Subject: model yard crane for training

We service and retrofit automated container yard cranes, and we build our own training and test equipment. Our technicians now learn on live cranes, which costs the terminals working time. We want a working model container gantry crane for them to program and fault-find on, about five a year.

The model yard exists. The plastic containers are 480 × 98 × 107 mm, with a 4 mm roof and four round-ended slots, 17 × 8 mm, at 444 × 72 mm centres. Seven rows stand at 133.5 mm pitch, up to five high. The truck lane's centre is 251 mm in front of the first row. The crane must pick any top container, 2 kg with contents, carry it over a full stack and set it on the truck, even when aimed 3 mm off. Travel and lift run at 200 mm/s.

The sensors are the full-size ones we meet in the field: four 2D laser scanners, 140 × 110 mm in plan, 3.7 kg each. Three look down and travel with the load. The fourth finds the truck, and tilts 45 degrees each way at 90 degrees/s. A lamp sign guides the driver.

Trainees stand beside it. No driven motion may press a hand with more than 140 N (ISO/TS 15066). We need an emergency stop on both long sides, and a power cut must not drop the load.

With doors shut it must stay within 2.8 × 1.9 m and 1.8 m high, and under 250 kg, so that two people can push it across a level floor. It runs from a 230 V, 10 A socket, indoors, for five years of half-day classes.

Cost matters in the ordinary way: a sound mid-priced machine. We have saws, lathes, mills, a router, printers and a welding bay, and regular suppliers for sheet metal, castings, mouldings, coatings and circuit boards.

---

**What the yard asks of the axes**

1. **Travel and lift.** From the truck lane to the seventh row is 251 + 6 × 133.5 = 1052 mm; I give the trolley 1120 mm. The spreader's underside moves from 98 to 1008 mm above the floor, so it reaches a single container (107 mm) and carries one well over a stack of five (535 mm). With an estimated 1.6 kg spreader, the ropes carry 3.6 kg, or 35 N.

2. **The frame stands still.** The yard is one bay, so nothing has to drive along it. A motorised gantry would add an axis, floor rails and a crushing hazard. Four levelling castors let people push the crane, then stand it on pads.

**A frame that can be adjusted**

3. **Slotted aluminium profile, not welded tube.** At five a year, a welded frame needs a fixture and machined rail seats. Sawn 6063 profile needs neither, and every bracket can slide. Legs and girders are 60 × 60 mm; the upper ties are 60 × 90 mm. Between sill and girders there is no tie across the front, because the load passes there.

4. **Girder size.** Trolley and load weigh about 40 kg by estimate; I allow 250 N on one girder. Its section has I of about 43 cm⁴. With all 250 N on the front carriage, 320 mm beyond the leg, it sags F·a²(L+a)/3EI = 0.44 mm.

**A wide trolley that must stay square**

5. **Two belts and a cross shaft.** The rails are 930 mm apart. One belt at the side would pull the deck askew; one in the middle would run through the spreader's cable. A servo drives the right 15 mm belt, and a 20 mm steel shaft at the front passes the motion to the left one. Half of 140 N twists that shaft by only 0.06 mm at the belt.

6. **Drive.** A 0.32 N m motor through 40:1 at 75 % gives 9.6 N m, or 300 N at the 31.8 mm pulley radius. At 200 mm/s it turns at 2400 rpm, of 3000. The pulley's journal runs in a bearing in the drive plate, so the gearbox shaft doesn't carry the belt's pull alone.

7. **Deck.** An 8 mm 6061 plate alone, even without windows, would sag 3.4 mm with 350 N at mid-span. Two 10 × 30 mm ribs underneath add 45,000 mm⁴ to its 25,000 mm⁴ and so nearly triple its stiffness.

**Lifting under a low ceiling**

8. **Ropes, not a mast.** A one-piece mast with 910 mm of stroke would stand above 2.2 m when raised. Four 1 mm stainless ropes stow on two 60 mm drums, and they swing as a real crane's do, which trainees must learn to control. Four ropes in single falls keep the spreader level.

9. **Hoist forces.** The load needs 35 N × 0.030 m = 1.1 N m; the drive is limited to 4 N m. If that all came on one rope, it would carry 133 N against 560 N at breaking. At full drop 2.9 turns remain on the drum. Milled guards leave about 0.3 mm over the rope, so a slack turn can't climb out of its groove.

**Gripping a thin roof**

10. **Twistlocks with fixed guides.** Magnets don't hold plastic containers. Four stainless T-heads pass the slots and turn 90 degrees. The open head lies within its guide's outline, so it can't hook under the roof. The pointed tip finds the slot from 8/2 − 0.8/2 = 3.6 mm aside. One bar, moved by a small servo, turns all four.

11. **Permission to turn.** Four sprung feelers rise 4 mm on landing, and the locks move only when all four report. A hanging container sits 2 mm lower, so the feelers let go and the locks stay put.

**A 3.7 kg scanner that nods**

12. **Motor above, scanner below.** A motor in line with the tilt axis would stick out 172 mm beside the truck lane. I put it in a box on a shelf and drive the axis through a 1:1 belt inside one arm. At 45 degrees the scanner needs at most 3.7 × 9.81 × 0.103 × 0.707 = 2.6 N m; the limit is 3.5 N m. Rubber stops stand at 50 degrees.

**Hands near moving parts**

13. **Limit the force in the drives.** The trolley is set to 140 N and the hoist to 133 N. The swivel, helped by the scanner's weight, gives at most (3.5 + 2.6) / 0.173 = 35 N at the scanner's lower edge. The lock servo's 1 N m gives its bar at most 1 / (0.012 × 0.707) = 118 N. At the end of travel, 25 mm stays free before the buffers. A sensor trips 18 mm before contact; at 140 N the 36 kg trolley stops in 0.72 J / 140 N = 5 mm.

14. **Stop circuit.** Three mushroom buttons drop two contactors in series. All drives go dead, and the hoist's spring brake holds 0.32 × 40 / 0.030 = 427 N.

**Power and cables**

15. Mains stays in the rear cabinet; 48 V feeds the drives and 24 V the rest. Three cables run in a 26-link drag chain on the right girder, and a coiled cord feeds the spreader. The duct under the chain tray is spare.

**Making**

- Profiles: sawn square; only the legs are tapped.
- Most plates in 6061: laser cut, then drilled; bearing seats are bored on the mill. This suits five sets a year without tooling.
- Bearing blocks, rope guards and lock blocks: milled; the bearing block's foot and seat are cut in one set-up.
- Drums, hoist and stub shafts, locks and feelers: turned. The cross shaft is sawn from ground bar.
- Covers, chain tray, cabinet, shelf and spreader: laser cut and bent, 1.2 to 3 mm. Deep housings get a welded rear wall, because they can't be folded from one blank.
- Bought: castors, brackets, rails, belts, pulleys, bearings, gearmotors, ropes, drag chain, scanners, lamp module and switchgear. The one circuit board of our own is the spreader's.

**Assembly and service**

1. Fit feet and castors to the legs; join them with sills and ties.
2. Lay on girders and end beams, square the frame, fit the rails.
3. Fit end plates, cross shaft, pulleys, trolley motor and buffers.
4. Build the hoist on the deck, set it on the carriages, lay the belts and tension them with the jack screws.
5. Fit belt cover, tray and chain.
6. Time the locks on a container, then rope and level the spreader.
7. Hang swivel head and sign; stand the cabinet on its ledge and screw it on.
8. Lay cables, fit housings and lids, test earthing and stops, home the axes.

For a new rope, the hoist housing lifts off and the rope guard unscrews.

**Check against the brief**

- Rows, stack and truck: to be checked with the contact edges in place; without them the spreader reaches 58 mm past the truck's centre and 10 mm past row seven.
- 2 kg at 200 mm/s: met; the hoist motor turns at 2550 rpm of 3000, and the drum needs 1.1 N m of 4.
- Aim 3 mm off: 3.6 mm by geometry; to be tested with a swinging spreader.
- Tilt: met, 45 degrees each way at 90 degrees/s, 600 rpm at the motor.
- Scanners and sign: all are in place; what the scanners see past the spreader is to be tested.
- Programming and fault-finding: through the cabinet's data socket; the control program isn't shown and must be written.
- 140 N on a hand: drive limits are set, but the moving trolley misses it: 0.72 J and the drive's own push on a trapped hand of 75 N/mm peak at 140 + √(140² + 2 × 0.72 × 75,000) = 497 N. Soft contact edges that trip the stop circuit must go where trolley and frame can close on a hand; their give, and the travel it costs, are to be worked out, and the peak is to be tested. The rising spreader misses it under the scanners, most of all when empty: with 133 − 16 = 117 N of push, 117 + √(117² + 2 × 0.032 × 75,000) = 253 N, before the rotor's energy. So does a container set down on a hand: 35 + √(35² + 2 × 0.072 × 75,000) = 145 N. The hoist must pull less and run slower there; how much is to be worked out, as is the swivel's peak.
- Stops on both long sides: met, 1010 mm high.
- Power cut: met, the brake holds 427 N against the load's 35 N.
- Size: met, 2.43 × 1.69 × 1.54 m with cable loops, stop buttons and door key, of 2.8 × 1.9 × 1.8 m.
- Mass: about 200 kg by estimate; to be weighed, and pushing to be tested.
- Socket: met, both supplies at full output take 720 W / 230 V = 3.1 A plus losses, of 10 A.
- Five years: to be tested; rope wear decides.
- Cost: not costed.

Weak spots still open: only the two rear ropes have slack switches; the front ones need them too. The left belt is bare apart from guards at its pulleys, and needs a cover before release.

**Keeping the trolley from running on, and fingers from a drum**

The trolley has no spring brake and would coast after an emergency stop. As the contactors drop, a relay in the cabinet shorts its motor's windings through three 27 ohm resistors. On 48 V a phase gives at most 48 / √6 × 2400 / 3000 = 15.7 V at full travel speed, so they brake with up to 3 × 15.7² / 27 = 27.4 W, or 137 N at 200 mm/s. At 20 mm/s that falls to 14 N, but the gearbox's friction comes on top. The force that eases the trolley off a hand, and the stopping distance, are to be tested.

The hoist housing's vents are 6 mm wide. At 10 mm they would let a thin finger toward a drum's flange, some 25 mm behind, where ISO 13857 asks for 80 mm; for a 6 mm slot it asks for 10 mm.

The model below doesn't have the contact edges or the left belt's cover yet. They hold up its release.

design.py (build123d, millimetres) builds the pieces and their assembly, and ends with product, the parts list, where each made piece names the folder of its shop programs. Its other words: bodies: what moves as one, the first standing still; joins: how the copies of a body hold; joints: a tree, each at 0 in the pose drawn; stops: copies that meet at the end of a range; loops: pins that close a linkage; couples: gears, screws, belts and cables; springs: their two ends; cables: drawn only; order: each copy with the way it comes from, and how far; show: about six seconds of the product at work; along: threaded on before the wire is fixed; beside: lies by the product; yearly: how many are made in a year; spec: the ratings, loads, sizes and flows of such a product; drives: what moves each axis; tools: tool points with their payload; unit: two parts of one bought reducer or screw. Part 1 of 5:

FILE: design.py
"""Model container gantry crane for training: belt-driven trolley, four-rope hoist, twistlock spreader, swivelling laser scanner."""

import math
from functools import cache

from build123d import *

# x runs along the sills, y along the girders away from the truck lane; the origin lies on the floor between the front legs.

# ---- Threads and sheet
PITCH = {3: 0.5, 4: 0.7, 5: 0.8, 6: 1, 8: 1.25, 12: 1.75}
CLEAR = {3: 3.4, 4: 4.5, 5: 5.5, 6: 6.6, 8: 9}
THIN, THICK, STOUT = 1.2, 2, 3  # covers; brackets; chain tray and tow arm. A bend's inner radius is one thickness, unless it is given
LEAD = 0.5  # lead-in chamfer
SEAT_GRIP = 0.02  # of a bearing's outer ring in its N7 seat
GLAND_HOLE, CABLE_HOLE = 16.5, 26
CLINCH_HOLE = {3: 4.2, 4: 5.4}
PIN_HOLE = 2.98  # reamed; grips a dowel 3 m6
END_PLAY = 0.2  # between a shoulder and its bearing

# ---- Frame of 30-series profile, slot 8
CELL, SLOT, LIP, CORE = 30, 8.2, 2.1, 6.8
BEAM = 2 * CELL
LEG_X, LEG_Y = 480, 1220
INNER_X, OUTER_X = LEG_X - CELL, LEG_X + CELL
CASTOR_H, FOOT_T, FOOT_W = 77, 12, 66
CASTOR_WHEEL, CASTOR_TRAIL = 50, 22
FOOT_Z, SILL_Z, TIE_Z, GIRDER_Z = CASTOR_H + FOOT_T, 200, 1000, 1260
GIRDER_FRONT, GIRDER_REAR, GIRDER_TOP = -440, 1440, GIRDER_Z + BEAM
GIRDER_MID = (GIRDER_FRONT + GIRDER_REAR) / 2
LEG_L, GIRDER_L, CROSS_L, TIE_L = GIRDER_Z - FOOT_Z, GIRDER_REAR - GIRDER_FRONT, 2 * INNER_X, LEG_Y - BEAM
LEG_TAP = 24
BRACKET, BRACKET_T, BRACKET_HOLE = 60, 6, 38

# ---- Trolley drive: profile rail 15, toothed belts of 5 mm pitch
RAIL_X, RAIL_L, RAIL_H, RAIL_PITCH, CARRIAGE_H, CARRIAGE_HOLES = LEG_X - CELL / 2, 1840, 15, 60, 28, 26
SLOT_X = LEG_X + CELL / 2  # the girder's outer slots
TROLLEY_RANGE = (-490, 630)
PULLEY_Z, PULLEY_FRONT, PULLEY_REAR = 1330, -490, 1490
BELT_PITCH, BELT_W, BELT_T, BELT_LAND = 5, 15, 1.7, 0.57
BIG_TEETH, SMALL_TEETH = 40, 28
PULLEY_W, PULLEY_HUB, PULLEY_NOSE = 20, 8, 1.5
END_T, END_TAIL, END_R_RIGHT, END_R_LEFT = 12, 150, 57, 40
END_X = OUTER_X + END_T
END_SCREWS = (65, 100, 135)  # from the pulley's axis, in the girder's upper side slot
END_SLOT_Z = GIRDER_TOP - CELL / 2 - PULLEY_Z
BELT_X = END_X + PULLEY_NOSE + PULLEY_W / 2
B6804, B6001, B625, B1201 = (20, 32, 7, 23.8), (12, 28, 8, 17.1), (5, 16, 5, 8.5), (12, 32, 10, 18)  # bore, outside, width, inner ring
SHAFT_D, SHAFT_HALF, SHAFT_KEY_X, SHAFT_KEY = 20, 554, 540, (6, 20)  # key: DIN 6885 width and length
SMALL_KEY = (4, 16)
MOTOR_PLATE_T, MOTOR_SPACER = 8, 30
MOTOR_POSTS = [(-30, 36), (-30, -36), (45, 15), (45, -15)]
PILOT, GEARBOX_CIRCLE, GEARBOX_L, GEARBOX_SHAFT, GEAR_RATIO = 35, 44, 72, 35, 40
BUFFER_H, BUFFER_GAP, BUFFER_BLOCK_T, BUFFER_POST, BUFFER_FOOT, BUFFER_SCREWS = 15, 25, 15, 18, 12, (25.5, 38)  # the gap leaves room for a finger, ISO 13854
LIMIT_HOLES, LIMIT_LENS, LIMIT_LEAD = 20, 30, 18  # the lens sees the deck so far before it meets the buffer
GUARD_T, GUARD_SCREWS = 20, [(46, -12), (46, 12)]  # nip guards at the open pulleys

# ---- Belt cover, chain tray and drag chain on the right girder
COVER_T, COVER_R, COVER_IN, COVER_OUT, COVER_WINDOW = 2, 60, 513, 567, 62
COVER_SCREW_X, COVER_SCREW_YS = 540, (-300, 250, 800, 1340)
COVER_POST_YS, COVER_POST_Z, COVER_POST = (GIRDER_MID - 670, GIRDER_MID + 670), 1325, 50  # behind the two screws in its face
LUG_T, LUG_SCREWS = COVER_OUT - COVER_T - COVER_POST - OUTER_X, 24
CAP_D, CAP_T, CAP_CIRCLE, CAP_THREAD = 126, 8, 90, 4.6
TRAY_IN, TRAY_OUT, TRAY_FRONT, TRAY_REAR, TRAY_H, TRAY_NOTCH, TRAY_CORNER = 485, 630, -358, 1378, 37, 190, 12
TRAY_SCREW_YS = (-330, -130, 150, 450, 750, 1070, 1350)
DUCT_FRONT, DUCT_REAR, DUCT_H, DUCT_W = 100, 1120, 30, 40
CHAIN_X, CHAIN_W, CHAIN_H, CHAIN_R, CHAIN_LOOP_Y = 601, 46, 32, 68, 35
CHAIN_LINKS = (11, 5, 10)  # lower run, bend, upper run
CHAIN_PITCH = 2 * CHAIN_R * math.sin(math.pi / 2 / CHAIN_LINKS[1])
CHAIN_SEAT, CHAIN_TAIL, CHAIN_HOLES = 16.5, 26, 22  # of the end brackets, from their pivots
CHAIN_LANE = 9  # between its three cables
CHAIN_Z = GIRDER_Z + CHAIN_SEAT + CHAIN_R
CHAIN_FIXED_Y, CHAIN_MOVING_Y = (CHAIN_LOOP_Y + links * CHAIN_PITCH + CHAIN_TAIL for links in CHAIN_LINKS[::2])
TOW_Y, TOW_W, TOW_FOOT_X, TOW_RISER_X = 480, 100, 470, 503

# ---- Trolley
DECK_Z, DECK_T, DECK_HALF, DECK_FRONT, DECK_REAR = GIRDER_TOP + CARRIAGE_H, 8, 508, 135, 725
DECK_TOP = DECK_Z + DECK_T
CARRIAGE_YS = (170, 690)
DECK_WINDOWS = [(-430, -160, 368, 520), (290, 430, 368, 520), (-430, 120, 560, 690), (290, 430, 560, 690)]
RIB_YS, RIB_XS, RIB_L, RIB_W, RIB_H = (350, 540), (-420, -210, 0, 210, 420), 880, 10, 30
CLAMP_Y, CLAMP_L, CLAMP_W, CLAMP_T, CLAMP_HOLES = 690, 45, 37, 3, (27, 30)  # a belt's rear end
SLIDER_Y, SLIDER_L, SLIDER_IN, SLIDER_T, SLIDER_SCREWS, TAKE_UP = 610, 72, 485, 15, 36, 12  # its front end, drawn at half of the take-up
JACK_X, JACK_L, JACK_W, JACK_SCREWS, HOLD_X = 507, 30, 25, 16, 495  # jack and holding screws lie inside of the belt cover's edge
JACK_Y = SLIDER_Y + (SLIDER_L + TAKE_UP + JACK_L) / 2 + 1
HOUSING_HALF, HOUSING_Y, HOUSING_W, HOUSING_H = 505, 251, 122, 122
HOUSING_FEET, FOOT_TAB, FOOT_OUT = (-410, -290, 360, 410), 40, 20
VENT_L, VENT_W, VENT_STEP, VENT_PITCH, VENT_Z = 88, 6, 18, 166, 84  # too narrow for a finger to reach a drum, ISO 13857
CONTROL_X, CONTROL_Y, CONTROL_L, CONTROL_W, CONTROL_H = 55, 418, 370, 205, 186
CONTROL_FEET, CONTROL_RAIL_X, CONTROL_RAIL = (-20, 70), 2.5, 180
PASSAGE_X, PASSAGE_Z, PASSAGE_W = 100, 60, 34  # cable ways, open below so that the housings lift off
TROLLEY_INLET_Y, DECK_CABLE_HOLES = 443, [(-100, 400), (110, 400), (205, 480)]

# ---- Hoist but for the ropes
SPREADER_Y, SPREADER_Z, HOIST_RANGE = 285, 918, (-90, 820)
AXIS_H = 48  # of the hoist shaft and the swivel motor above their feet
HOIST_Z = DECK_TOP + AXIS_H
BLOCK_X, BLOCK_T, BLOCK_W, BLOCK_SCREWS = 142, 12, 60, 40
HOIST_SHAFT_D, HOIST_LEFT = 16, -216
DRUM_X, DRUM_D, DRUM_W, DRUM_HUB_D, DRUM_HUB_L, DRUM_RELIEF, DRUM_PITCH = 190, 60, 34, 26, 10, 2.5, 1.4
FLANGE_D, FLANGE_T, DRUM_CLAMP_R, TAIL_R, TAIL_ANGLE = 78, 6, 34.5, 30.4, 20  # a rope's tail stays under the rope guard, and goes through the flange to a clamp that looks past the bearing block
DRUM_KEY, COUPLING_KEY_X = 14, 235  # the first from the middle of a drum
HOIST_KEYS = [*[side * DRUM_X + DRUM_KEY for side in (-1, 1)], COUPLING_KEY_X]
HOIST_RIGHT, COUPLING_L, COUPLING_GAP = 244, 50, 13  # jaw coupling of size 14: both shafts end at its spider
COUPLING_X = HOIST_RIGHT + COUPLING_GAP / 2
MOTOR_BRACKET_T, EAR_H, EAR_SCREWS, EAR_JACKS = 10, 12, 72, 92
HOIST_BRACKET_X = HOIST_RIGHT + COUPLING_GAP + GEARBOX_SHAFT - MOTOR_BRACKET_T
ROPE_D, ROPE_GROOVE, ROPE_Y, ROPE_DX, ROPE_TURNS = 1, 1.1, 38, 8, 7.25  # 2.9 turns stay on at full drop
ROPE_START = DRUM_W / 2 - 1.5  # at half of the lift a rope is in line with its sheave; the fleet angle stays under 2 degrees
HOOD_W, HOOD_IN, HOOD_OUT, HOOD_TOE, HOOD_FOOT, HOOD_SCREWS = DRUM_W - 2, 30.8, 36, 57, 8, (18, 50)  # the rope guard lies 0.3 off the wound rope
SHEAVE_D, SHEAVE_OD, SHEAVE_W, SHEAVE_DROP, SHEAVE_ROOT, SHEAVE_FLARE = 30, 35, 6, 55, 0.6, 45
SHEAVE_Y = ROPE_Y - (SHEAVE_D + ROPE_D) / 2
KEEPER_Y = SHEAVE_Y + SHEAVE_OD / 2 + 1.9  # a pin 0.4 off the rim keeps a slack rope in its groove
HANGER_T, HANGER_L, HANGER_H, HANGER_SCREWS = 8, 106, 68, 90
SLACK_T, SLACK_HOLES, SLACK_ROLLER, SLACK_AT = 10.3, [(0, 0), (22.2, 10.3)], (-8, 19.2), 20  # miniature switch; its roller rides on the rope so far from the sheave
SLACK_TRIP, SLACK_GIVE = (20.7, 1.2), 1  # the roller's height at which it switches, with its scatter; under the empty spreader the rope gives way so far
TOP_LIMIT_XS = (70, 130)  # working and final limit; both look at the spreader's middle line, and are set to trip 2 and 10 past the hoist's range
SLEEVE_Z = 28  # of a rope's crimped sleeve, over the eye bolt's collar

# ---- Laser scanners
SCANNER_W, SCANNER_T, SCANNER_CHEEK, SCANNER_TOP = 140, 110, 50, 115  # heights from the mirror's axis
SCANNER_HOLES, SCANNER_HOLE_Z, SCANNER_SIDE_HOLES, SCANNER_SIDE_Z = 70, 85, 40, 66
SCANNER_Z, SCANNER_HANGER_W, SCANNER_HANGER_H, SCANNER_HANGER_FOOT = 1185, 110, 148, 28
SCANNERS = [(-100, 215, 90), (275, 205, 0), (227, 620, 90)]  # x, y, turn; the first two are 10 clear of the cross beam when the deck meets the buffers

# ---- Spreader, from the middle of its underside
SPREADER_HALF, SPREADER_W, SPREADER_RIM, SPREADER_H, HEAD_SKIRT = 240, 98, 35, 84, 26
LOCK_X, LOCK_Y, LOCK_D, LOCK_NECK, LOCK_HEAD_H = 222, 36, 5, 6, 12
LOCK_SLOT, LOCK_GUIDE, LOCK_HEAD = (17, 8), (16, 7.4), (14.4, 6.2)  # all round-ended: the guide fills the container's slot, and the open head lies within the guide's outline
GUIDE_DROP, GUIDE_LEAD = THICK + LOCK_NECK - 0.3, 0.8
LOCK_BLOCK = (48, 88, 16)
LOCK_BLOCK_X = SPREADER_HALF - THICK - LOCK_BLOCK[0] / 2
LOCK_TOP = THICK + LOCK_BLOCK[2]
CRANK_R, CRANK_T, CRANK_Z = 12, 6, LOCK_TOP + 0.5
CRANK_THROW = CRANK_R * math.sin(math.radians(45))
BAR_Z, POST_X, POST_D = CRANK_Z + CRANK_T + 1, 206, 6
FEELER_X, FEELER_Y, FEELER_D, FEELER_TRAVEL, FEELER_TOP = 198, 20, 3, 4, 37
FEELER_THREAD, FLAG_H = 4.5, 3  # a steel nut on its top is what the sensor sees
EYE_SHANK, EYE_LIFT = {4: 20, 6: 13}, 7  # two nuts on each rope's eye bolt level the spreader
FEELER_SPRING = (0.3, 4.6, 11, 13)  # wire, outside, fitted and free length
HEAD_SCREWS, HEAD_SCREW_Z = 30, 10
SERVO_X, SERVO_Y, SERVO_POST = -70, 10, 35
SERVO_HOLES = [(x, y) for x in (-34.85, 14.65) for y in (-5, 5)]
BOARD_X, BOARD, BOARD_HOLES, BOARD_POST = 80, (90, 60, 1.6), (82, 52), 10
BOARD_CORD, BOARD_SERVO, BOARD_SENSORS = (-36, -2), (-26, -22), [(14, 22), (14, -22), (28, 22), (28, -22), (0, 22), (0, -22)]  # its plugs
SENSOR_INLET_X = 150
LOCK_SENSORS, LOCK_TAB = [(SENSOR_INLET_X + side * 13.5, 22) for side in (-1, 1)], (12, 28)  # open and locked: a tab on the lock bar comes under each at the end of its stroke
SENSOR_L = {"Landing": 50, "Lock": 70}

# ---- Swivel head on the front right leg
CARRIER_T, CARRIER_BOTTOM, CARRIER_TOP, CARRIER_HEAD, CARRIER_RIGHT = 12, 758, 1095, 1192, 965
CARRIER_SCREW_ZS = (790, 1060, 1172)
PANEL_LEFT, PANEL_RIGHT, PANEL_TOP, PANEL_Y, PANEL_RIM = 472, 972, 1100, -CELL - CARRIER_T, 28
PANEL_SCREW_XS, PANEL_SCREW_ZS = (530, 725, 935), (790, 1075)
SHELF_Z, SHELF_FRONT, SHELF_LIP, SHELF_SCREW_Z = 950, -305, 45, 966
SWIVEL_X, SWIVEL_Y, SWIVEL_Z, SWIVEL_DROP = 715, -180, 765, 103
PLINTH = (400, 170, 15)
BOX_X, BOX_Y, BOX_L, BOX_W, BOX_H, BOX_R, BOX_RIM, BOX_SEAM = 710, -169, 425, 212, 98, 10, 26, -50
BOX_Z = SHELF_Z + PLINTH[2]
LID = (393, 180)
LID_SCREWS = (381, 168)
SOCKET_YS, SOCKET_HOLES, SOCKET_CUT = (10, 66), (32, 83), (35, 65)  # for bulkhead housings of size 10 B
ARM_IN, ARM_T, ARM_OUT, ARM_W, ARM_BOTTOM = 110, 12, 200, 160, 705
ARM_SCREWS, ARM_COVER_SCREWS = 124, (-55, 0, 55)
ARM_H = SHELF_Z - THICK - ARM_BOTTOM - THIN
ARM_CORNER, ARM_LID, ARM_LID_Z, ARM_LID_RIM = 5, (142, 220), 114, 14  # of the drive arm's cover; the lid's middle from its foot
SWIVEL_BRACKET_X, SWIVEL_BELT_X, SWIVEL_RAIL_X, SWIVEL_CABLE = 107, 134, -135, (0, 56)
SHORT_RAIL, MOTOR_SHIM = 140, 5.5  # two set screws jack the motor up until the belt is tight, and an 8 mm shim is peeled to the gap
CRADLE_T, CRADLE_W, CRADLE_TOP, CRADLE_BOTTOM, CRADLE_SHIM = 5, 64, 36, -48, 0.5  # the shims take up the bends' tolerance
STUB_FLANGE, STUB_FLANGE_T, STUB_CIRCLE, STUB_COLLAR, STUB_END, STUB_KEY, STUB_PILOT = 42, 5.5, 30, 16, 152, 134, (12, 4)
STUB_X = SCANNER_W / 2 + CRADLE_SHIM + CRADLE_T
SWIVEL_STOP, LEVER_T, LEVER_W, LEVER_HUB, BUMPER_R, BUMPER = 50, 10, 16, 28, 45, (16, 20)  # a lever in the left arm meets a rubber stop at this angle each way

# ---- Display on the front left leg
DISPLAY_X, DISPLAY_Z, DISPLAY_W, DISPLAY_H, DISPLAY_D = -442, 832, 285, 636, 70
DISPLAY_TAB = (-93, 139, 30)  # left, right, height
DOT, DOT_PITCH, DOTS, DOT_MID = 4.6, 7.62, (24, 62), (38, 66)
MATRIX_W, MATRIX_H = DOTS[0] * DOT_PITCH, DOTS[1] * DOT_PITCH
MODULE_POSTS, MODULE_POST = [(x, z) for x in (15, 110) for z in (-140, 270)], 40
DISPLAY_SCREW_ZS, DISPLAY_EYE, DISPLAY_GLANDS = (-270, 0, 270), (-118, -40), (20, 100)

# ---- Cabinet on the rear legs
CABINET_Y, CABINET_BOTTOM, CABINET_H, CABINET_D, CABINET_RIM, DOOR_D = LEG_Y + CELL, 240, 813, 579, 22, 20
CABINET_SCREW_ZS = (80, 420, TIE_Z - CABINET_BOTTOM)
LEDGE_L, LEDGE_W, LEDGE_SCREW_XS = 800, 60, (-360, -120, 120, 360)  # on the rear sill: the cabinet stands on it while its screws go in
ROOF_GLANDS = [(475, 60), (460, 100), (425, 100), (390, 100), (425, 60), (390, 60), (-465, 60), (-430, 60), (440, 140)]
THIN_ROOF_GLANDS = [(-395, 60), (-360, 60), (-325, 60), (355, 60)]
LOCK_AT, HINGE_ZS = (470, 345), (120, 690)
GEAR_PLATE, GEAR_Z, GEAR_POST, GEAR_POSTS = (640, 560), 440, 20, (600, 520)
DIN_ZS, LONG_RAIL, RAIL_SCREW_END = (190, 0, -190), 520, 15
STOP_AT, ISOLATOR_AT, FAN_AT, OUTLET_AT, EARTH_AT = (480, 700), (480, 580), (300, 160), (250, 700), (-380, 200)
DOOR_EARTH_AT = (-440, 690)
RESET_AT, DATA_AT = (400, 700), (400, 580)
DOOR_LUG_X, DOOR_LUG_W, DOOR_LUG_L, DOOR_LUG_GAP = -450, 30, 34, 1.5  # under the roof's rim: the shut door can't be lifted off its hinges
STATION, STATION_HOLES, STATION_Y = (68, 53), (54, 40), 150  # a stop button on each side tie, behind the front leg
TIE_BLOCK, TIE_BLOCK_Y = 20, 435
FAN_T, FAN_HOLES, ISOLATOR_HOLES = 25, 105, 36

# ---- Yard: containers and truck near 1:25
CONTAINER, CONTAINER_ROOF, ROW_Y, ROW_PITCH = (480, 98, 107), 4, 104, 133.5
STACKS = [("Blue",), ("Blue",), ("Red", "Blue"), ("Red",) * 5, ("Yellow",), ("Yellow",), ("Yellow",)]
TRUCK_Y, TRUCK_W, TRUCK_AXLES, TRUCK_WHEEL = -147, 104, (-232, -45, 243, 301, 359), 44

X, Y, Z = Vector(1, 0, 0), Vector(0, 1, 0), Vector(0, 0, 1)
ON, UNDER = (Align.CENTER, Align.CENTER, Align.MIN), (Align.CENTER, Align.CENTER, Align.MAX)
SIDES = (-1, 1)


# ======== Features that many pieces share ========

def spot(point, way, along=None):
    """A place whose z axis is way, and whose x axis is along."""
    return Location(Plane(origin=point, z_dir=way, x_dir=along))


def grid(width, length):
    return [(a * width / 2, b * length / 2) for a in SIDES for b in SIDES]


def ring(diameter, count=4, start=45):
    turns = [math.radians(start + 360 * k / count) for k in range(count)]
    return [(diameter / 2 * math.cos(t), diameter / 2 * math.sin(t)) for t in turns]


def block(x0, x1, y0, y1, z0, z1, mode=Mode.ADD):
    with Locations(((x0 + x1) / 2, (y0 + y1) / 2, (z0 + z1) / 2)):
        Box(abs(x1 - x0), abs(y1 - y0), abs(z1 - z0), mode=mode)


def rod(d, z0, z1, mode=Mode.ADD):
    with Locations((0, 0, (z0 + z1) / 2)):
        Cylinder(d / 2, abs(z1 - z0), mode=mode)


def holes(d, points, depth, way=Z):
    """Holes that start at the points, in a face that looks along way."""
    with Locations(*[spot(p, way) for p in points]):
        Cylinder(d / 2, depth, align=UNDER, mode=Mode.SUBTRACT)


def blind_threads(d, points, depth, way=Z):
    """Tapped holes, drilled three pitches deeper than the thread."""
    holes(d, points, depth, way)
    holes(round(d - PITCH[d], 1), points, depth + 3 * PITCH[d], way)


def countersunk(d, points, way=Z):
    """For ISO 10642 heads."""
    with Locations(*[spot(p, way) for p in points]):
        CounterSinkHole(CLEAR[d] / 2, 1.12 * d, counter_sink_angle=90)


def bearing_seat(bearing, point, way):
    """A seat with a lead-in; its shoulder meets the outer ring only."""
    with Locations(spot(point, way)):
        r = (bearing[1] - SEAT_GRIP) / 2
        CounterBoreHole(bearing[1] / 2 - 2, r, bearing[2])
        Cone(r, r + LEAD, LEAD, align=UNDER, mode=Mode.SUBTRACT)


def keyway(key, point, way, along):
    """DIN 6885 keyway, cut from a point on the shaft's skin."""
    with BuildSketch(Plane(origin=point, z_dir=way, x_dir=along)) as slot:
        SlotOverall(key[1], key[0])
    extrude(slot.sketch, amount=-key_depth(key), mode=Mode.SUBTRACT)


def key_depth(key):
    return {4: 2.5, 6: 3.5}[key[0]]


def turned(points):
    """Revolves an outline of (diameter, z) about z."""
    with BuildSketch(Plane.XZ) as half:
        Polygon(*[(d / 2, z) for d, z in points], align=None)
    revolve(half.sketch, Axis.Z)


def face_plane(axis, at):
    """The plane square to an axis; its coordinates are (y, z), (x, z) or (x, y)."""
    return {"X": Plane.YZ.offset(at), "Y": Plane.XZ.offset(-at), "Z": Plane.XY.offset(at)}[axis]


def pull(sketch, axis, amount, mode=Mode.ADD):
    extrude(sketch, amount=amount, dir={"X": X, "Y": Y, "Z": Z}[axis], mode=mode)


def prism(axis, points, start, end, radius=0, mode=Mode.ADD):
    with BuildSketch(face_plane(axis, start)) as outline:
        Polygon(*points, align=None)
        if radius:
            fillet(outline.vertices(), radius)
    pull(outline.sketch, axis, end - start, mode)


def fold(axis, points, t, start, end, radius=None):
    """Sheet bent square at each point and drawn along an axis; the metal lies left of the line."""
    line, radius = [Vector(p) for p in points], radius or t
    lefts = [Z.cross(b - a).normalized() for a, b in zip(line, line[1:])]
    other = [p + t * n for p, n in zip(line, [lefts[0], *(a + b for a, b in zip(lefts, lefts[1:])), lefts[-1]])]
    with BuildSketch(face_plane(axis, start)) as strip:
        Polygon(*[(p.X, p.Y) for p in line + other[::-1]], align=None)
        for k in range(1, len(line) - 1):
            outside, inside = (line[k], other[k]) if lefts[k - 1].cross(lefts[k]).Z > 0 else (other[k], line[k])
            for corner, r in ((outside, radius + t), (inside, radius)):
                fillet(strip.vertices().sort_by_distance(corner)[0], r)
    pull(strip.sketch, axis, end - start)


def slots(axis, centres, length, width, start, end, turn=0):
    with BuildSketch(face_plane(axis, start)) as cuts:
        with Locations(*centres):
            SlotOverall(length, width, rotation=turn)
    pull(cuts.sketch, axis, end - start, Mode.SUBTRACT)


def window(x0, x1, y0, y1, z0, z1, radius):
    prism("Z", [(x0, y0), (x1, y0), (x1, y1), (x0, y1)], z0, z1, radius, Mode.SUBTRACT)


def hexagon(flats, z0, z1, mode=Mode.ADD):
    with BuildSketch(Plane.XY.offset(z0)) as outline:
        RegularPolygon(flats / 2, 6, major_radius=False)
    extrude(outline.sketch, amount=z1 - z0, mode=mode)


def pulley_radius(teeth):
    """Over the teeth."""
    return teeth * BELT_PITCH / 2 / math.pi - BELT_LAND


# ======== Frame ========

def profile_loops(rows):
    """Outline and hollows of the profile that is two cells wide and so many rows deep."""
    notch = [(-SLOT / 2, 0), (-SLOT / 2, LIP), (-8.25, LIP), (-8.25, 4.8), (-4, 9)]
    notch += [(-u, v) for u, v in notch[::-1]]
    arm = [(-9, 21), (-9, 10.5), (-4.6, 6), (-4.6, 2.2)]
    arm += [(-u, v) for u, v in arm[::-1]]
    outline, hollow = [], []
    for k, (cells, reach) in enumerate([(2, rows * CELL / 2), (rows, CELL)] * 2):
        def place(u, v):
            p = Vector(u, v - reach).rotate(Axis.Z, 90 * k)
            return round(p.X, 3), round(p.Y, 3)
        half = cells * CELL / 2
        outline += [place(-half, 1.2), place(0.35 - half, 0.35), place(1.2 - half, 0)]
        outline += [place((n + 0.5) * CELL - half + u, v) for n in range(cells) for u, v in notch]
        hollow += [place(n * CELL - half + u, v) for n in range(1, cells) for u, v in arm][:-1]
    cores = [[(round(x + u, 3), round((n - (rows - 1) / 2) * CELL + v, 3)) for u, v in ring(CORE, 12, 0)]
             for x in (-CELL / 2, CELL / 2) for n in range(rows)]
    return outline, [hollow, *cores]


def profile_section(rows):
    outline, hollows = profile_loops(rows)
    with BuildSketch() as section:
        Polygon(*outline, align=None)
        for loop in hollows:
            Polygon(*loop, align=None, mode=Mode.SUBTRACT)
    return section.sketch


def profile(rows, length):
    with BuildPart() as bar:
        extrude(profile_section(rows), amount=length)
    return bar.part


def make_leg():
    with BuildPart() as leg:
        extrude(profile_section(2), amount=LEG_L)
        holes(8, grid(CELL, CELL), LEG_TAP, -Z)  # M8 in the cores
    return leg.part


def make_girder():
    return profile(2, GIRDER_L)


def make_cross_beam():
    return profile(2, CROSS_L)


def make_side_tie():
    return profile(3, TIE_L)


def make_rear_tie():
    return profile(3, CROSS_L)


def make_foot_plate():
    with BuildPart() as plate:
        prism("Z", [(-FOOT_W / 2, -FOOT_W / 2), (FOOT_W / 2, -FOOT_W / 2), (FOOT_W / 2, FOOT_W / 2), (-FOOT_W / 2, FOOT_W / 2)], 0, FOOT_T, 4)
        countersunk(8, grid(CELL, CELL), -Z)
        holes(12, [(0, 0, FOOT_T)], FOOT_T)  # M12 for the castor's stem
    return plate.part


# ======== Trolley drive ========

def end_plate_blank(radius, tail):
    """Round about the pulley's axis, with a tail along the girder toward +x (tail = 1) or -x; +z looks outward."""
    low = max(-radius, END_SLOT_Z - 20)
    with BuildSketch() as outline:
        Circle(radius)
        Polygon((0, -radius), (tail * END_TAIL, low), (tail * END_TAIL, END_SLOT_Z + 15), (tail * radius * 0.6, radius * 0.8), align=None)
    extrude(outline.sketch, amount=END_T, dir=Z)
    countersunk(6, [(tail * x, END_SLOT_Z, END_T) for x in END_SCREWS])  # the belt's teeth pass over the heads


def make_right_bearing_plate():
    with BuildPart() as plate:
        end_plate_blank(END_R_RIGHT, 1)
        bearing_seat(B6804, (0, 0, END_T), Z)
    return plate.part


def make_left_bearing_plate():
    with BuildPart() as plate:
        end_plate_blank(END_R_LEFT, -1)
        holes(4, [(-u, v, END_T) for u, v in GUARD_SCREWS], END_T)
        bearing_seat(B6804, (0, 0, END_T), Z)
    return plate.part


def make_drive_plate():
    with BuildPart() as plate:
        end_plate_blank(END_R_RIGHT, -1)
        holes(5, [(-u, v, END_T) for u, v in MOTOR_POSTS], END_T)
        bearing_seat(B6804, (0, 0, END_T), Z)
    return plate.part


def make_idler_plate():
    with BuildPart() as plate:
        end_plate_blank(END_R_LEFT, 1)
        holes(6, [(0, 0, END_T)], END_T)
        holes(4, [(u, v, END_T) for u, v in GUARD_SCREWS], END_T)
    return plate.part


def make_nip_guard():
    """Fills the belt's loop where it runs onto an open pulley; its origin lies on the pulley's axis."""
    with BuildPart() as guard:
        prism("Z", [(26, -28), (56, -28), (56, 28), (26, 28)], 0, GUARD_T, 1)
        rod(72, 0, GUARD_T, Mode.SUBTRACT)  # clear of the pulley's flanges
        holes(CLEAR[4], GUARD_SCREWS, GUARD_T, -Z)
    return guard.part


def make_motor_plate():
    with BuildPart() as plate:
        rod(2 * END_R_RIGHT, 0, MOTOR_PLATE_T)
        holes(PILOT + 0.3, [(0, 0, MOTOR_PLATE_T)], MOTOR_PLATE_T)
        holes(CLEAR[4], [(u, v, MOTOR_PLATE_T) for u, v in ring(GEARBOX_CIRCLE)], MOTOR_PLATE_T)
        holes(CLEAR[5], [(-u, v, MOTOR_PLATE_T) for u, v in MOTOR_POSTS], MOTOR_PLATE_T)
    return plate.part


def make_cross_shaft():
    with BuildPart() as shaft:
        Cylinder(SHAFT_D / 2, 2 * SHAFT_HALF, rotation=(0, 90, 0))
        for side in SIDES:
            keyway(SHAFT_KEY, (side * SHAFT_KEY_X, 0, SHAFT_D / 2), Z, X)
    return shaft.part


IDLER_AXLE_L = PULLEY_NOSE + PULLEY_W + END_PLAY
IDLER_AXLE = [(CLEAR[6], 0), (11, 0), (12, LEAD), (12, IDLER_AXLE_L), (16, IDLER_AXLE_L), (16, IDLER_AXLE_L + 3), (CLEAR[6], IDLER_AXLE_L + 3)]


def make_idler_axle():
    with BuildPart() as axle:
        turned(IDLER_AXLE)
    return axle.part


BUFFER_Z = DECK_Z + DECK_T / 2 - GIRDER_TOP


def make_buffer_block():
    """It stands on y = 0; the buffer's seat lies at x = 0, the foot runs toward -x."""
    top, end, t = BUFFER_Z + 12, -BUFFER_SCREWS[-1] - 7, BUFFER_BLOCK_T / 2
    with BuildPart() as piece:
        prism("Z", [(0, 0), (0, top), (-BUFFER_POST, top), (-BUFFER_POST, BUFFER_FOOT), (end, BUFFER_FOOT), (end, 0)], -t, t, 2)
        holes(6, [(0, BUFFER_Z)], BUFFER_POST, X)
        holes(CLEAR[6], [(-x, BUFFER_FOOT) for x in BUFFER_SCREWS], BUFFER_FOOT, Y)
    return piece.part


LUG_DROP = COVER_POST_Z - PULLEY_Z - END_SLOT_Z


def make_cover_lug():
    """Carries a post of the belt cover, at its origin, from the girder's upper side slot."""
    w = LUG_SCREWS / 2 + 8
    with BuildPart() as lug:
        prism("Z", [(-w, -LUG_DROP - 8), (w, -LUG_DROP - 8), (w, 8 - LUG_DROP), (7, 8), (-7, 8), (-w, 8 - LUG_DROP)], 0, LUG_T, 3)
        holes(5, [(0, 0)], LUG_T, -Z)
        holes(CLEAR[5], [(side * LUG_SCREWS / 2, -LUG_DROP) for side in SIDES], LUG_T, -Z)
    return lug.part


def make_belt_cover():
    """Its origin lies on the front pulley's axis, in the outer face."""
    length, depth, flat = PULLEY_REAR - PULLEY_FRONT, COVER_OUT - COVER_IN, COVER_R - 2 * COVER_T
    with BuildPart() as cover:
        with BuildSketch(face_plane("X", -COVER_T)) as ends:
            with Locations((0, 0), (length, 0)):
                Circle(COVER_R)
            with Locations(*[(length / 2, side * (COVER_R + flat - 1) / 2) for side in SIDES]):
                Rectangle(length + 4, COVER_R - flat + 1, mode=Mode.SUBTRACT)  # bend reliefs
        pull(ends.sketch, "X", COVER_T)
        fold("Y", [(-depth, -COVER_R), (0, -COVER_R), (0, COVER_R), (-depth, COVER_R)], COVER_T, 0, length)
        prism("X", [(length + u * COVER_WINDOW / 2, v * COVER_WINDOW / 2) for u, v in ((-1, -1), (1, -1), (1, 1), (-1, 1))], -COVER_T, 0, 4, Mode.SUBTRACT)
        holes(CLEAR[3], [(0, u, v) for u, v in ring(CAP_CIRCLE, 3, 180)], COVER_T, X)
        holes(CLEAR[6], [(0, y - PULLEY_FRONT, COVER_POST_Z - PULLEY_Z) for y in COVER_POST_YS], COVER_T, X)
        holes(CLINCH_HOLE[4], [(COVER_SCREW_X - COVER_OUT, y - PULLEY_FRONT, -COVER_R) for y in COVER_SCREW_YS], COVER_T, -Z)
    return cover.part


NOSE_W = COVER_OUT - COVER_T - COVER_IN


def make_cover_nose():
    with BuildPart() as nose:
        Cylinder(COVER_R, NOSE_W, arc_size=180, align=(Align.CENTER, Align.MIN, Align.MIN))
        rod(2 * (COVER_R - COVER_T), 0, NOSE_W, Mode.SUBTRACT)
    return nose.part


CAP = [(0, 0), (CAP_D, 0), (CAP_D, CAP_T - 2), (CAP_D - 4, CAP_T), (0, CAP_T)]


def make_end_cap():
    with BuildPart() as cap:
        turned(CAP)
        blind_threads(3, ring(CAP_CIRCLE, 3, 180), CAP_THREAD, -Z)
    return cap.part


def make_chain_tray():
    """Its origin lies under the girder's outer slot, over the front leg."""
    inner, outer = TRAY_IN - SLOT_X, TRAY_OUT - SLOT_X
    with BuildPart() as tray:
        fold("Y", [(inner, -STOUT), (outer, -STOUT), (outer, TRAY_H - STOUT)], STOUT, TRAY_FRONT, TRAY_REAR)
        fillet(tray.edges().group_by(Axis.Z)[-1].sort_by(Axis.Y)[0], TRAY_CORNER)
        for y in (0, LEG_Y):
            window(inner - 10, COVER_IN - SLOT_X, y - TRAY_NOTCH / 2, y + TRAY_NOTCH / 2, -STOUT, 0, 4)
        holes(CLEAR[5], [(0, y) for y in TRAY_SCREW_YS], STOUT)
        holes(CLEAR[4], [(COVER_SCREW_X - SLOT_X, y) for y in COVER_SCREW_YS], STOUT)
        holes(CLEAR[4], [(CHAIN_X - SLOT_X + side * CHAIN_HOLES / 2, CHAIN_FIXED_Y) for side in SIDES], STOUT)
    return tray.part


DUCT_SCREW_YS = [y for y in TRAY_SCREW_YS if DUCT_FRONT < y < DUCT_REAR]


def make_cable_duct():
    """Under the tray, open toward the yard; it is spare, and no cable lies in it."""
    outer = OUTER_X - SLOT_X
    with BuildPart() as duct:
        fold("Y", [(outer - DUCT_W, -DUCT_H), (outer, -DUCT_H), (outer, 0), (TRAY_IN - SLOT_X, 0)], THIN, DUCT_FRONT, DUCT_REAR)
        holes(CLEAR[5], [(0, y) for y in DUCT_SCREW_YS], THIN)
        holes(12, [(0, y, -DUCT_H) for y in DUCT_SCREW_YS], THIN, -Z)  # the screws go in through these
    return duct.part


# ======== Trolley ========

def rail_screws(length):
    return [side * (length / 2 - RAIL_SCREW_END) for side in SIDES]


def scanner_hanger_places(x, y, turn):
    """Under the deck, on each cheek of a scanner."""
    return [Location((x, y, 0), (0, 0, turn + more)) * Pos(0, SCANNER_T / 2, 0) for more in (0, 180)]


SCANNER_HANGER_SCREWS = [(side * SCANNER_HOLES / 2, 10 - SCANNER_HANGER_FOOT) for side in SIDES]
ON_DECK = {  # where screws go into the deck or through it
    "carriages": [(side * RAIL_X + u, y + v) for side in SIDES for y in CARRIAGE_YS for u, v in grid(CARRIAGE_HOLES, CARRIAGE_HOLES)],
    "ribs": [(x, y) for y in RIB_YS for x in RIB_XS],
    "sheave hangers": [(a * DRUM_X, SPREADER_Y + b * HANGER_SCREWS / 2) for a in SIDES for b in SIDES],
    "blocks": [(a * (BLOCK_X + BLOCK_T / 2), HOUSING_Y + b * BLOCK_SCREWS / 2) for a in SIDES for b in SIDES],
    "motor": [(HOIST_BRACKET_X + MOTOR_BRACKET_T / 2, HOUSING_Y + side * EAR_SCREWS / 2) for side in SIDES],
    "rope guards": [(a * DRUM_X + b * HOOD_SCREWS[0] / 2, HOUSING_Y - HOOD_SCREWS[1]) for a in SIDES for b in SIDES],
    "tensioners": [(a * HOLD_X, y + b * apart / 2) for a in SIDES for y, apart in ((SLIDER_Y, SLIDER_SCREWS), (JACK_Y, JACK_SCREWS)) for b in SIDES],
    "clamps": [(side * BELT_X + u, CLAMP_Y + v) for side in SIDES for u, v in grid(*CLAMP_HOLES)],
    "housing": [(x, HOUSING_Y + side * (HOUSING_W / 2 + FOOT_OUT - 8)) for x in HOUSING_FEET for side in SIDES],
    "control housing": [(CONTROL_X + side * (CONTROL_L / 2 + FOOT_OUT - 8), CONTROL_Y + y) for y in CONTROL_FEET for side in SIDES],
    "rail": [(CONTROL_RAIL_X + x, CONTROL_Y) for x in rail_screws(CONTROL_RAIL)],
    "top limits": [(x, SPREADER_Y - LIMIT_LENS + side * LIMIT_HOLES / 2) for x in TOP_LIMIT_XS for side in SIDES],
    "tow arm": [(TOW_FOOT_X + 12, TOW_Y + side * 30) for side in SIDES],
    "scanners": [tuple((place * Pos(*p)).position)[:2] for s in SCANNERS for place in scanner_hanger_places(*s) for p in SCANNER_HANGER_SCREWS],
}
DECK_THREADS = {d: [p for use in uses for p in ON_DECK[use]] for d, uses in (
    (4, ("clamps", "housing", "control housing", "rail", "top limits", "rope guards")), (5, ("tow arm", "scanners", "motor", "tensioners")))}


def make_deck():
    with BuildPart() as deck:
        with BuildSketch() as outline:
            with Locations((0, (DECK_FRONT + DECK_REAR) / 2)):
                Rectangle(2 * DECK_HALF, DECK_REAR - DECK_FRONT)
            with Locations((0, CLAMP_Y)):
                Rectangle(2 * BELT_X + CLAMP_W + 2, CLAMP_L)  # tongues under the belts
            fillet(outline.vertices(), 4)
        extrude(amount=DECK_T)
        for sizes in DECK_WINDOWS:
            window(*sizes, 0, DECK_T, 20)
        slots("Z", [(a * DRUM_X + b * ROPE_DX, SPREADER_Y + a * b * 16) for a in SIDES for b in SIDES], 36, 9, 0, DECK_T, 90)  # for the ropes
        holes(CABLE_HOLE, DECK_CABLE_HOLES, DECK_T, -Z)
        holes(16, [(0, SPREADER_Y)], DECK_T, -Z)  # M16 x 1.5 for the coiled cord's gland
        holes(CLEAR[4], ON_DECK["carriages"], DECK_T, -Z)
        holes(CLEAR[5], ON_DECK["ribs"] + ON_DECK["sheave hangers"], DECK_T, -Z)
        countersunk(5, ON_DECK["blocks"], -Z)
        for d, points in DECK_THREADS.items():
            holes(d, points, DECK_T, -Z)
    return deck.part


def make_deck_rib():
    with BuildPart() as rib:
        Box(RIB_L, RIB_W, RIB_H)
        blind_threads(5, [(x, 0, RIB_H / 2) for x in RIB_XS], 10)
    return rib.part


def make_belt_clamp():
    with BuildPart() as clamp:
        with BuildSketch():
            RectangleRounded(CLAMP_W, CLAMP_L, 3)
        extrude(amount=CLAMP_T)
        holes(CLEAR[4], grid(*CLAMP_HOLES), CLAMP_T, -Z)
    return clamp.part


BELT_SEAT_H = PULLEY_Z + pulley_radius(BIG_TEETH) + BELT_T - DECK_TOP
SLIDER_THREAD = 20


def make_belt_slider():
    """Lies on the deck and clamps a belt's end on a toothed seat under its step; its origin lies under the belt. It serves either side."""
    with BuildPart() as slider:
        inner, outer, half = SLIDER_IN - BELT_X, CLAMP_W / 2, SLIDER_L / 2
        prism("Z", [(inner, -half), (outer, -half), (outer, half), (inner, half)], 0, SLIDER_T, 2)
        block(-outer - 1, outer, -half, half, 0, BELT_SEAT_H, Mode.SUBTRACT)
        slots("Z", [(HOLD_X - BELT_X, side * SLIDER_SCREWS / 2) for side in SIDES], TAKE_UP + CLEAR[5], CLEAR[5], 0, SLIDER_T, 90)
        holes(4, grid(*CLAMP_HOLES), SLIDER_T, -Z)
        for side in SIDES:
            blind_threads(5, [(JACK_X - BELT_X, side * half, SLIDER_T / 2)], SLIDER_THREAD, side * Y)
    return slider.part


JACK_MID = JACK_X + 5 - JACK_W / 2


def make_jack_block():
    """The screw through it draws the slider toward the fixed clamp."""
    with BuildPart() as piece:
        Box(JACK_W, JACK_L, SLIDER_T)
        holes(CLEAR[5], [(HOLD_X - JACK_MID, side * JACK_SCREWS / 2, SLIDER_T / 2) for side in SIDES], SLIDER_T)
        holes(CLEAR[5], [(JACK_X - JACK_MID, JACK_L / 2, 0)], JACK_L, Y)
    return piece.part


TOW_H = CHAIN_Z + CHAIN_R - CHAIN_SEAT - DECK_TOP


def make_tow_arm():
    """Reaches over the belt cover to the drag chain; its origin lies at the end of its foot."""
    riser, tip = TOW_RISER_X + STOUT - TOW_FOOT_X, TRAY_OUT - TOW_FOOT_X
    with BuildPart() as arm:
        fold("Y", [(0, 0), (riser, 0), (riser, TOW_H - STOUT), (tip, TOW_H - STOUT)], STOUT, -TOW_W / 2, TOW_W / 2)
        holes(CLEAR[5], [(x - TOW_FOOT_X, y - TOW_Y) for x, y in ON_DECK["tow arm"]], STOUT, -Z)
        holes(CLEAR[4], [(CHAIN_X - TOW_FOOT_X + side * CHAIN_HOLES / 2, CHAIN_MOVING_Y - TOW_Y, TOW_H) for side in SIDES], STOUT)
    return arm.part


def housing_back(half, w, low, h):
    """A housing this deep can't be folded from one blank: its rear wall is welded in."""
    x, z = half - THIN, h - THIN
    prism("Y", [(-x, low), (x, low), (x, z - 2), (x - 2, z), (2 - x, z), (-x, z - 2)], w - THIN, w)


def cable_way(axis, at, start, end):
    slots(axis, [(at, 0)], 2 * PASSAGE_Z + PASSAGE_W, PASSAGE_W, start, end, 90)


def make_hoist_housing():
    w, h, half, edge = HOUSING_W / 2, HOUSING_H, HOUSING_HALF, 2 * THIN
    with BuildPart() as housing:
        fold("X", [(0, h), (-w, h), (-w, edge)], THIN, edge - half, half - edge)
        fold("Y", [(half, 0), (half, h), (-half, h), (-half, 0)], THIN, edge - w, w)
        for x in HOUSING_FEET:
            fold("X", [(-w, 10), (-w, THIN), (-w - FOOT_OUT, THIN)], THIN, x - FOOT_TAB / 2, x + FOOT_TAB / 2)
        slots("Y", [((k - 2.5) * VENT_PITCH, VENT_Z + n * VENT_STEP) for k in range(6) for n in (-1, 0, 1)], VENT_L, VENT_W, -w, THIN - w)
        holes(CLEAR[4], [(x, y - HOUSING_Y) for x, y in ON_DECK["housing"] if y < HOUSING_Y], THIN, -Z)
    return housing.part


def make_hoist_housing_back():
    w = HOUSING_W / 2
    with BuildPart() as back:
        housing_back(HOUSING_HALF, w, 2.5 * THIN, HOUSING_H)
        for x in HOUSING_FEET:
            fold("X", [(w + FOOT_OUT, THIN), (w, THIN), (w, 10)], THIN, x - FOOT_TAB / 2, x + FOOT_TAB / 2)
        cable_way("Y", PASSAGE_X, w - THIN, w)
        holes(CLEAR[4], [(x, y - HOUSING_Y) for x, y in ON_DECK["housing"] if y > HOUSING_Y], THIN, -Z)
    return back.part


def make_control_housing():
    half, w, h, edge = CONTROL_L / 2, CONTROL_W / 2, CONTROL_H, 2 * THIN
    with BuildPart() as housing:
        fold("X", [(0, h), (-w, h), (-w, 0)], THIN, edge - half, half - edge)
        fold("Y", [(half, edge), (half, h), (-half, h), (-half, edge)], THIN, edge - w, w)
        for y in CONTROL_FEET:
            fold("Y", [(half + FOOT_OUT, THIN), (half, THIN), (half, 10)], THIN, y - FOOT_TAB / 2, y + FOOT_TAB / 2)
            fold("Y", [(-half, 10), (-half, THIN), (-half - FOOT_OUT, THIN)], THIN, y - FOOT_TAB / 2, y + FOOT_TAB / 2)
        slots("X", [(y, h - 24 - n * VENT_STEP) for y in (-42, 42) for n in range(3)], 70, VENT_W, -half, half)
        cable_way("Y", PASSAGE_X - CONTROL_X, -w, THIN - w)
        cable_way("X", TROLLEY_INLET_Y - CONTROL_Y, half - THIN, half)
        holes(CLEAR[4], [(x - CONTROL_X, y - CONTROL_Y) for x, y in ON_DECK["control housing"]], THIN, -Z)
    return housing.part


def make_control_housing_back():
    with BuildPart() as back:
        housing_back(CONTROL_L / 2, CONTROL_W / 2, 0, CONTROL_H)
    return back.part


def make_scanner_hanger():
    """The scanner's cheek lies at y = 0, the deck at z = 0."""
    w = SCANNER_HANGER_W / 2
    with BuildPart() as hanger:
        fold("X", [(THICK, -SCANNER_HANGER_H), (THICK, 0), (-SCANNER_HANGER_FOOT, 0)], THICK, -w, w)
        holes(CLEAR[5], SCANNER_HANGER_SCREWS, THICK)
        holes(CLEAR[5], [(side * SCANNER_HOLES / 2, THICK, SCANNER_Z + SCANNER_HOLE_Z - DECK_Z) for side in SIDES], THICK, Y)
    return hanger.part


# ======== Hoist ========

def pedestal(thickness):
    """Round about the shaft, on a foot."""
    with BuildSketch() as outline:
        Circle(BLOCK_W / 2)
        Rectangle(BLOCK_W, AXIS_H, align=(Align.CENTER, Align.MAX))
    extrude(outline.sketch, amount=thickness)


def make_bearing_block():
    with BuildPart() as piece:
        pedestal(BLOCK_T)
        blind_threads(5, [(side * BLOCK_SCREWS / 2, -AXIS_H, BLOCK_T / 2) for side in SIDES], 13, -Y)
        bearing_seat(B6001, (0, 0, BLOCK_T), Z)
    return piece.part


def on_ears(apart):
    return [(side * apart / 2, EAR_H - AXIS_H, MOTOR_BRACKET_T / 2) for side in SIDES]

def make_motor_bracket():
    """Screwed down from above, by its ears; their threads take the jack screws on the swivel head."""
    with BuildPart() as bracket:
        pedestal(MOTOR_BRACKET_T)
        block(-EAR_JACKS / 2 - 6, EAR_JACKS / 2 + 6, -AXIS_H, EAR_H - AXIS_H, 0, MOTOR_BRACKET_T)
        holes(CLEAR[5], on_ears(EAR_SCREWS), EAR_H, Y)
        holes(5, on_ears(EAR_JACKS), EAR_H, Y)
        holes(PILOT + 0.1, [(0, 0)], MOTOR_BRACKET_T, -Z)
        holes(CLEAR[4], ring(GEARBOX_CIRCLE), MOTOR_BRACKET_T, -Z)
    return bracket.part


SHOULDER = BLOCK_X - END_PLAY
HOIST_SHAFT = [(0, HOIST_LEFT), (11, HOIST_LEFT), (12, HOIST_LEFT + LEAD), (12, -SHOULDER), (HOIST_SHAFT_D, -SHOULDER),
               (HOIST_SHAFT_D, SHOULDER), (12, SHOULDER), (12, HOIST_RIGHT - LEAD), (11, HOIST_RIGHT), (0, HOIST_RIGHT)]


def make_hoist_shaft():
    with BuildPart() as shaft:
        turned(HOIST_SHAFT)
        for z in HOIST_KEYS:
            keyway(SMALL_KEY, (0, 6, z), Y, Z)
    return shaft.part


DRUM_FACE = DRUM_W / 2 + FLANGE_T
DRUM_END, DRUM_ROOT, KEYED_BORE, KEYWAY_TOP = DRUM_FACE + DRUM_HUB_L, DRUM_D - 1.4 * ROPE_D, 12.02, 7.8
DRUM_RELIEFS = [-(DRUM_W - DRUM_RELIEF) / 2, 0, (DRUM_W - DRUM_RELIEF) / 2]
DRUM = [(KEYED_BORE, -DRUM_FACE), (FLANGE_D, -DRUM_FACE), (FLANGE_D, -DRUM_W / 2), (DRUM_D, -DRUM_W / 2), (DRUM_D, DRUM_W / 2), (FLANGE_D, DRUM_W / 2),
        (FLANGE_D, DRUM_FACE - LEAD), (FLANGE_D - 2 * LEAD, DRUM_FACE), (DRUM_HUB_D, DRUM_FACE), (DRUM_HUB_D, DRUM_END), (KEYED_BORE, DRUM_END)]
GROOVE_TURNS = 11
TAIL_HOLE = ring(2 * TAIL_R, 1, TAIL_ANGLE)[0]


def rope_groove():
    """One turn of the round-bottomed groove, right-handed, from z = 0."""
    with BuildPart(mode=Mode.PRIVATE) as turn:
        with BuildSketch(Plane.XZ) as section:
            with Locations((DRUM_D / 2, 0)):
                SlotOverall(ROPE_GROOVE, ROPE_D, rotation=90)
        with BuildLine() as path:
            Helix(DRUM_PITCH, DRUM_PITCH, DRUM_D / 2)
        sweep(section.sketch, path.line, is_frenet=True)
    return turn.part


def make_drum():
    """Two rope grooves run between the reliefs at the flanges and in the middle: right-hand on the hub's side, left-hand on the other."""
    right = rope_groove()
    left = right.mirror(Plane.XY)
    with BuildPart() as drum:
        turned(DRUM)
        for k in range(GROOVE_TURNS):
            for side, turn in zip(SIDES, (left, right)):
                add(Pos(0, 0, side * (ROPE_START - (k + 1) * DRUM_PITCH)) * turn, mode=Mode.SUBTRACT)
        for z in DRUM_RELIEFS:
            add(Pos(0, 0, z - DRUM_RELIEF / 2) * make_sleeve(DRUM_ROOT, FLANGE_D, DRUM_RELIEF), mode=Mode.SUBTRACT)
        block(0, KEYWAY_TOP, -SMALL_KEY[0] / 2, SMALL_KEY[0] / 2, -DRUM_FACE, DRUM_END, Mode.SUBTRACT)
        holes(4, [(-DRUM_HUB_D / 2, 0, DRUM_END - DRUM_HUB_L / 2)], DRUM_HUB_D / 2, -X)  # set screw
        for side in SIDES:
            holes(3, [(DRUM_CLAMP_R, 0, side * DRUM_FACE)], FLANGE_T, side * Z)  # rope clamp
            holes(2, [(*TAIL_HOLE, side * DRUM_FACE)], FLANGE_T, side * Z)
    return drum.part


HOOD_HOLES = [(-HOOD_SCREWS[1], HOOD_FOOT - AXIS_H, (HOOD_W + side * HOOD_SCREWS[0]) / 2) for side in SIDES]


def make_rope_guard():
    """Lies between a drum's flanges, round half of it, so that a slack turn can't leave its groove; its origin lies on the drum's axis."""
    lip = HOOD_IN * math.sin(math.radians(45))
    with BuildPart() as guard:
        with BuildSketch() as outline:
            Circle(HOOD_OUT)
            Polygon((-lip, -lip), (HOOD_OUT, HOOD_OUT), (HOOD_OUT, -AXIS_H), (-lip, -AXIS_H), align=None, mode=Mode.SUBTRACT)
            Polygon((-HOOD_OUT, 0), (-HOOD_OUT, HOOD_FOOT - AXIS_H), (-HOOD_TOE, HOOD_FOOT - AXIS_H), (-HOOD_TOE, -AXIS_H), (-lip, -AXIS_H), (-lip, 0), align=None)
            Circle(HOOD_IN, mode=Mode.SUBTRACT)
            fillet(outline.vertices().sort_by_distance((-HOOD_OUT, HOOD_FOOT - AXIS_H))[0], 9)
        extrude(amount=HOOD_W)
        holes(CLEAR[4], HOOD_HOLES, HOOD_FOOT, Y)
    return guard.part


def slack_switch_place():
    """On a sheave hanger's face, alongside the rope that runs from the drum to the rear sheave."""
    sheave, r = Vector(SHEAVE_Y, -SHEAVE_DROP), (SHEAVE_D + ROPE_D) / 2
    to_drum = Vector(HOUSING_Y - SPREADER_Y, HOIST_Z - DECK_Z) - sheave
    along = to_drum.normalized().rotate(Axis.Z, -math.degrees(math.asin((DRUM_D / 2 - r) / to_drum.length)))
    out = along.cross(Z)
    return spot(sheave + (SLACK_AT - SLACK_ROLLER[0]) * along + (r - ROPE_D / 2 + SLACK_GIVE - SLACK_ROLLER[1]) * out, -Z, along)


SLACK_SCREWS = [(slack_switch_place() * Pos(*p)).position for p in SLACK_HOLES]


def make_sheave_hanger():
    with BuildPart() as hanger:
        prism("Z", [(-HANGER_L / 2, 0), (-HANGER_L / 2, -20), (-KEEPER_Y - 4, -HANGER_H), (KEEPER_Y + 4, -HANGER_H), (HANGER_L / 2, -20), (HANGER_L / 2, 0)], 0, HANGER_T)
        holes(5, [(side * SHEAVE_Y, -SHEAVE_DROP) for side in SIDES], HANGER_T, -Z)
        holes(PIN_HOLE, [(side * KEEPER_Y, -SHEAVE_DROP) for side in SIDES], HANGER_T, -Z)
        holes(3, SLACK_SCREWS, HANGER_T, -Z)
        blind_threads(5, [(side * HANGER_SCREWS / 2, 0, HANGER_T / 2) for side in SIDES], 10, Y)
    return hanger.part


SHEAVE_BORE = B625[1] - 0.08
SHEAVE = [(13, -SHEAVE_W / 2), (SHEAVE_OD, -SHEAVE_W / 2), (SHEAVE_OD, SHEAVE_W / 2), (SHEAVE_BORE + 0.6, SHEAVE_W / 2), (SHEAVE_BORE, SHEAVE_W / 2 - 0.3),
          (SHEAVE_BORE, SHEAVE_W / 2 - B625[2]), (13, SHEAVE_W / 2 - B625[2])]


def make_sheave():
    """Its groove has a round bottom and flared flanks."""
    half = math.radians(SHEAVE_FLARE / 2)
    apex, rim = SHEAVE_D / 2 + SHEAVE_ROOT * (1 - 1 / math.sin(half)), SHEAVE_OD / 2 + 1
    with BuildPart() as sheave:
        turned(SHEAVE)
        with BuildSketch(Plane.XZ) as groove:
            Polygon((apex, 0), *[(rim, side * (rim - apex) * math.tan(half)) for side in SIDES], align=None)
            fillet(groove.vertices().sort_by(Axis.X)[0], SHEAVE_ROOT)
        revolve(axis=Axis.Z, mode=Mode.SUBTRACT)
    return sheave.part
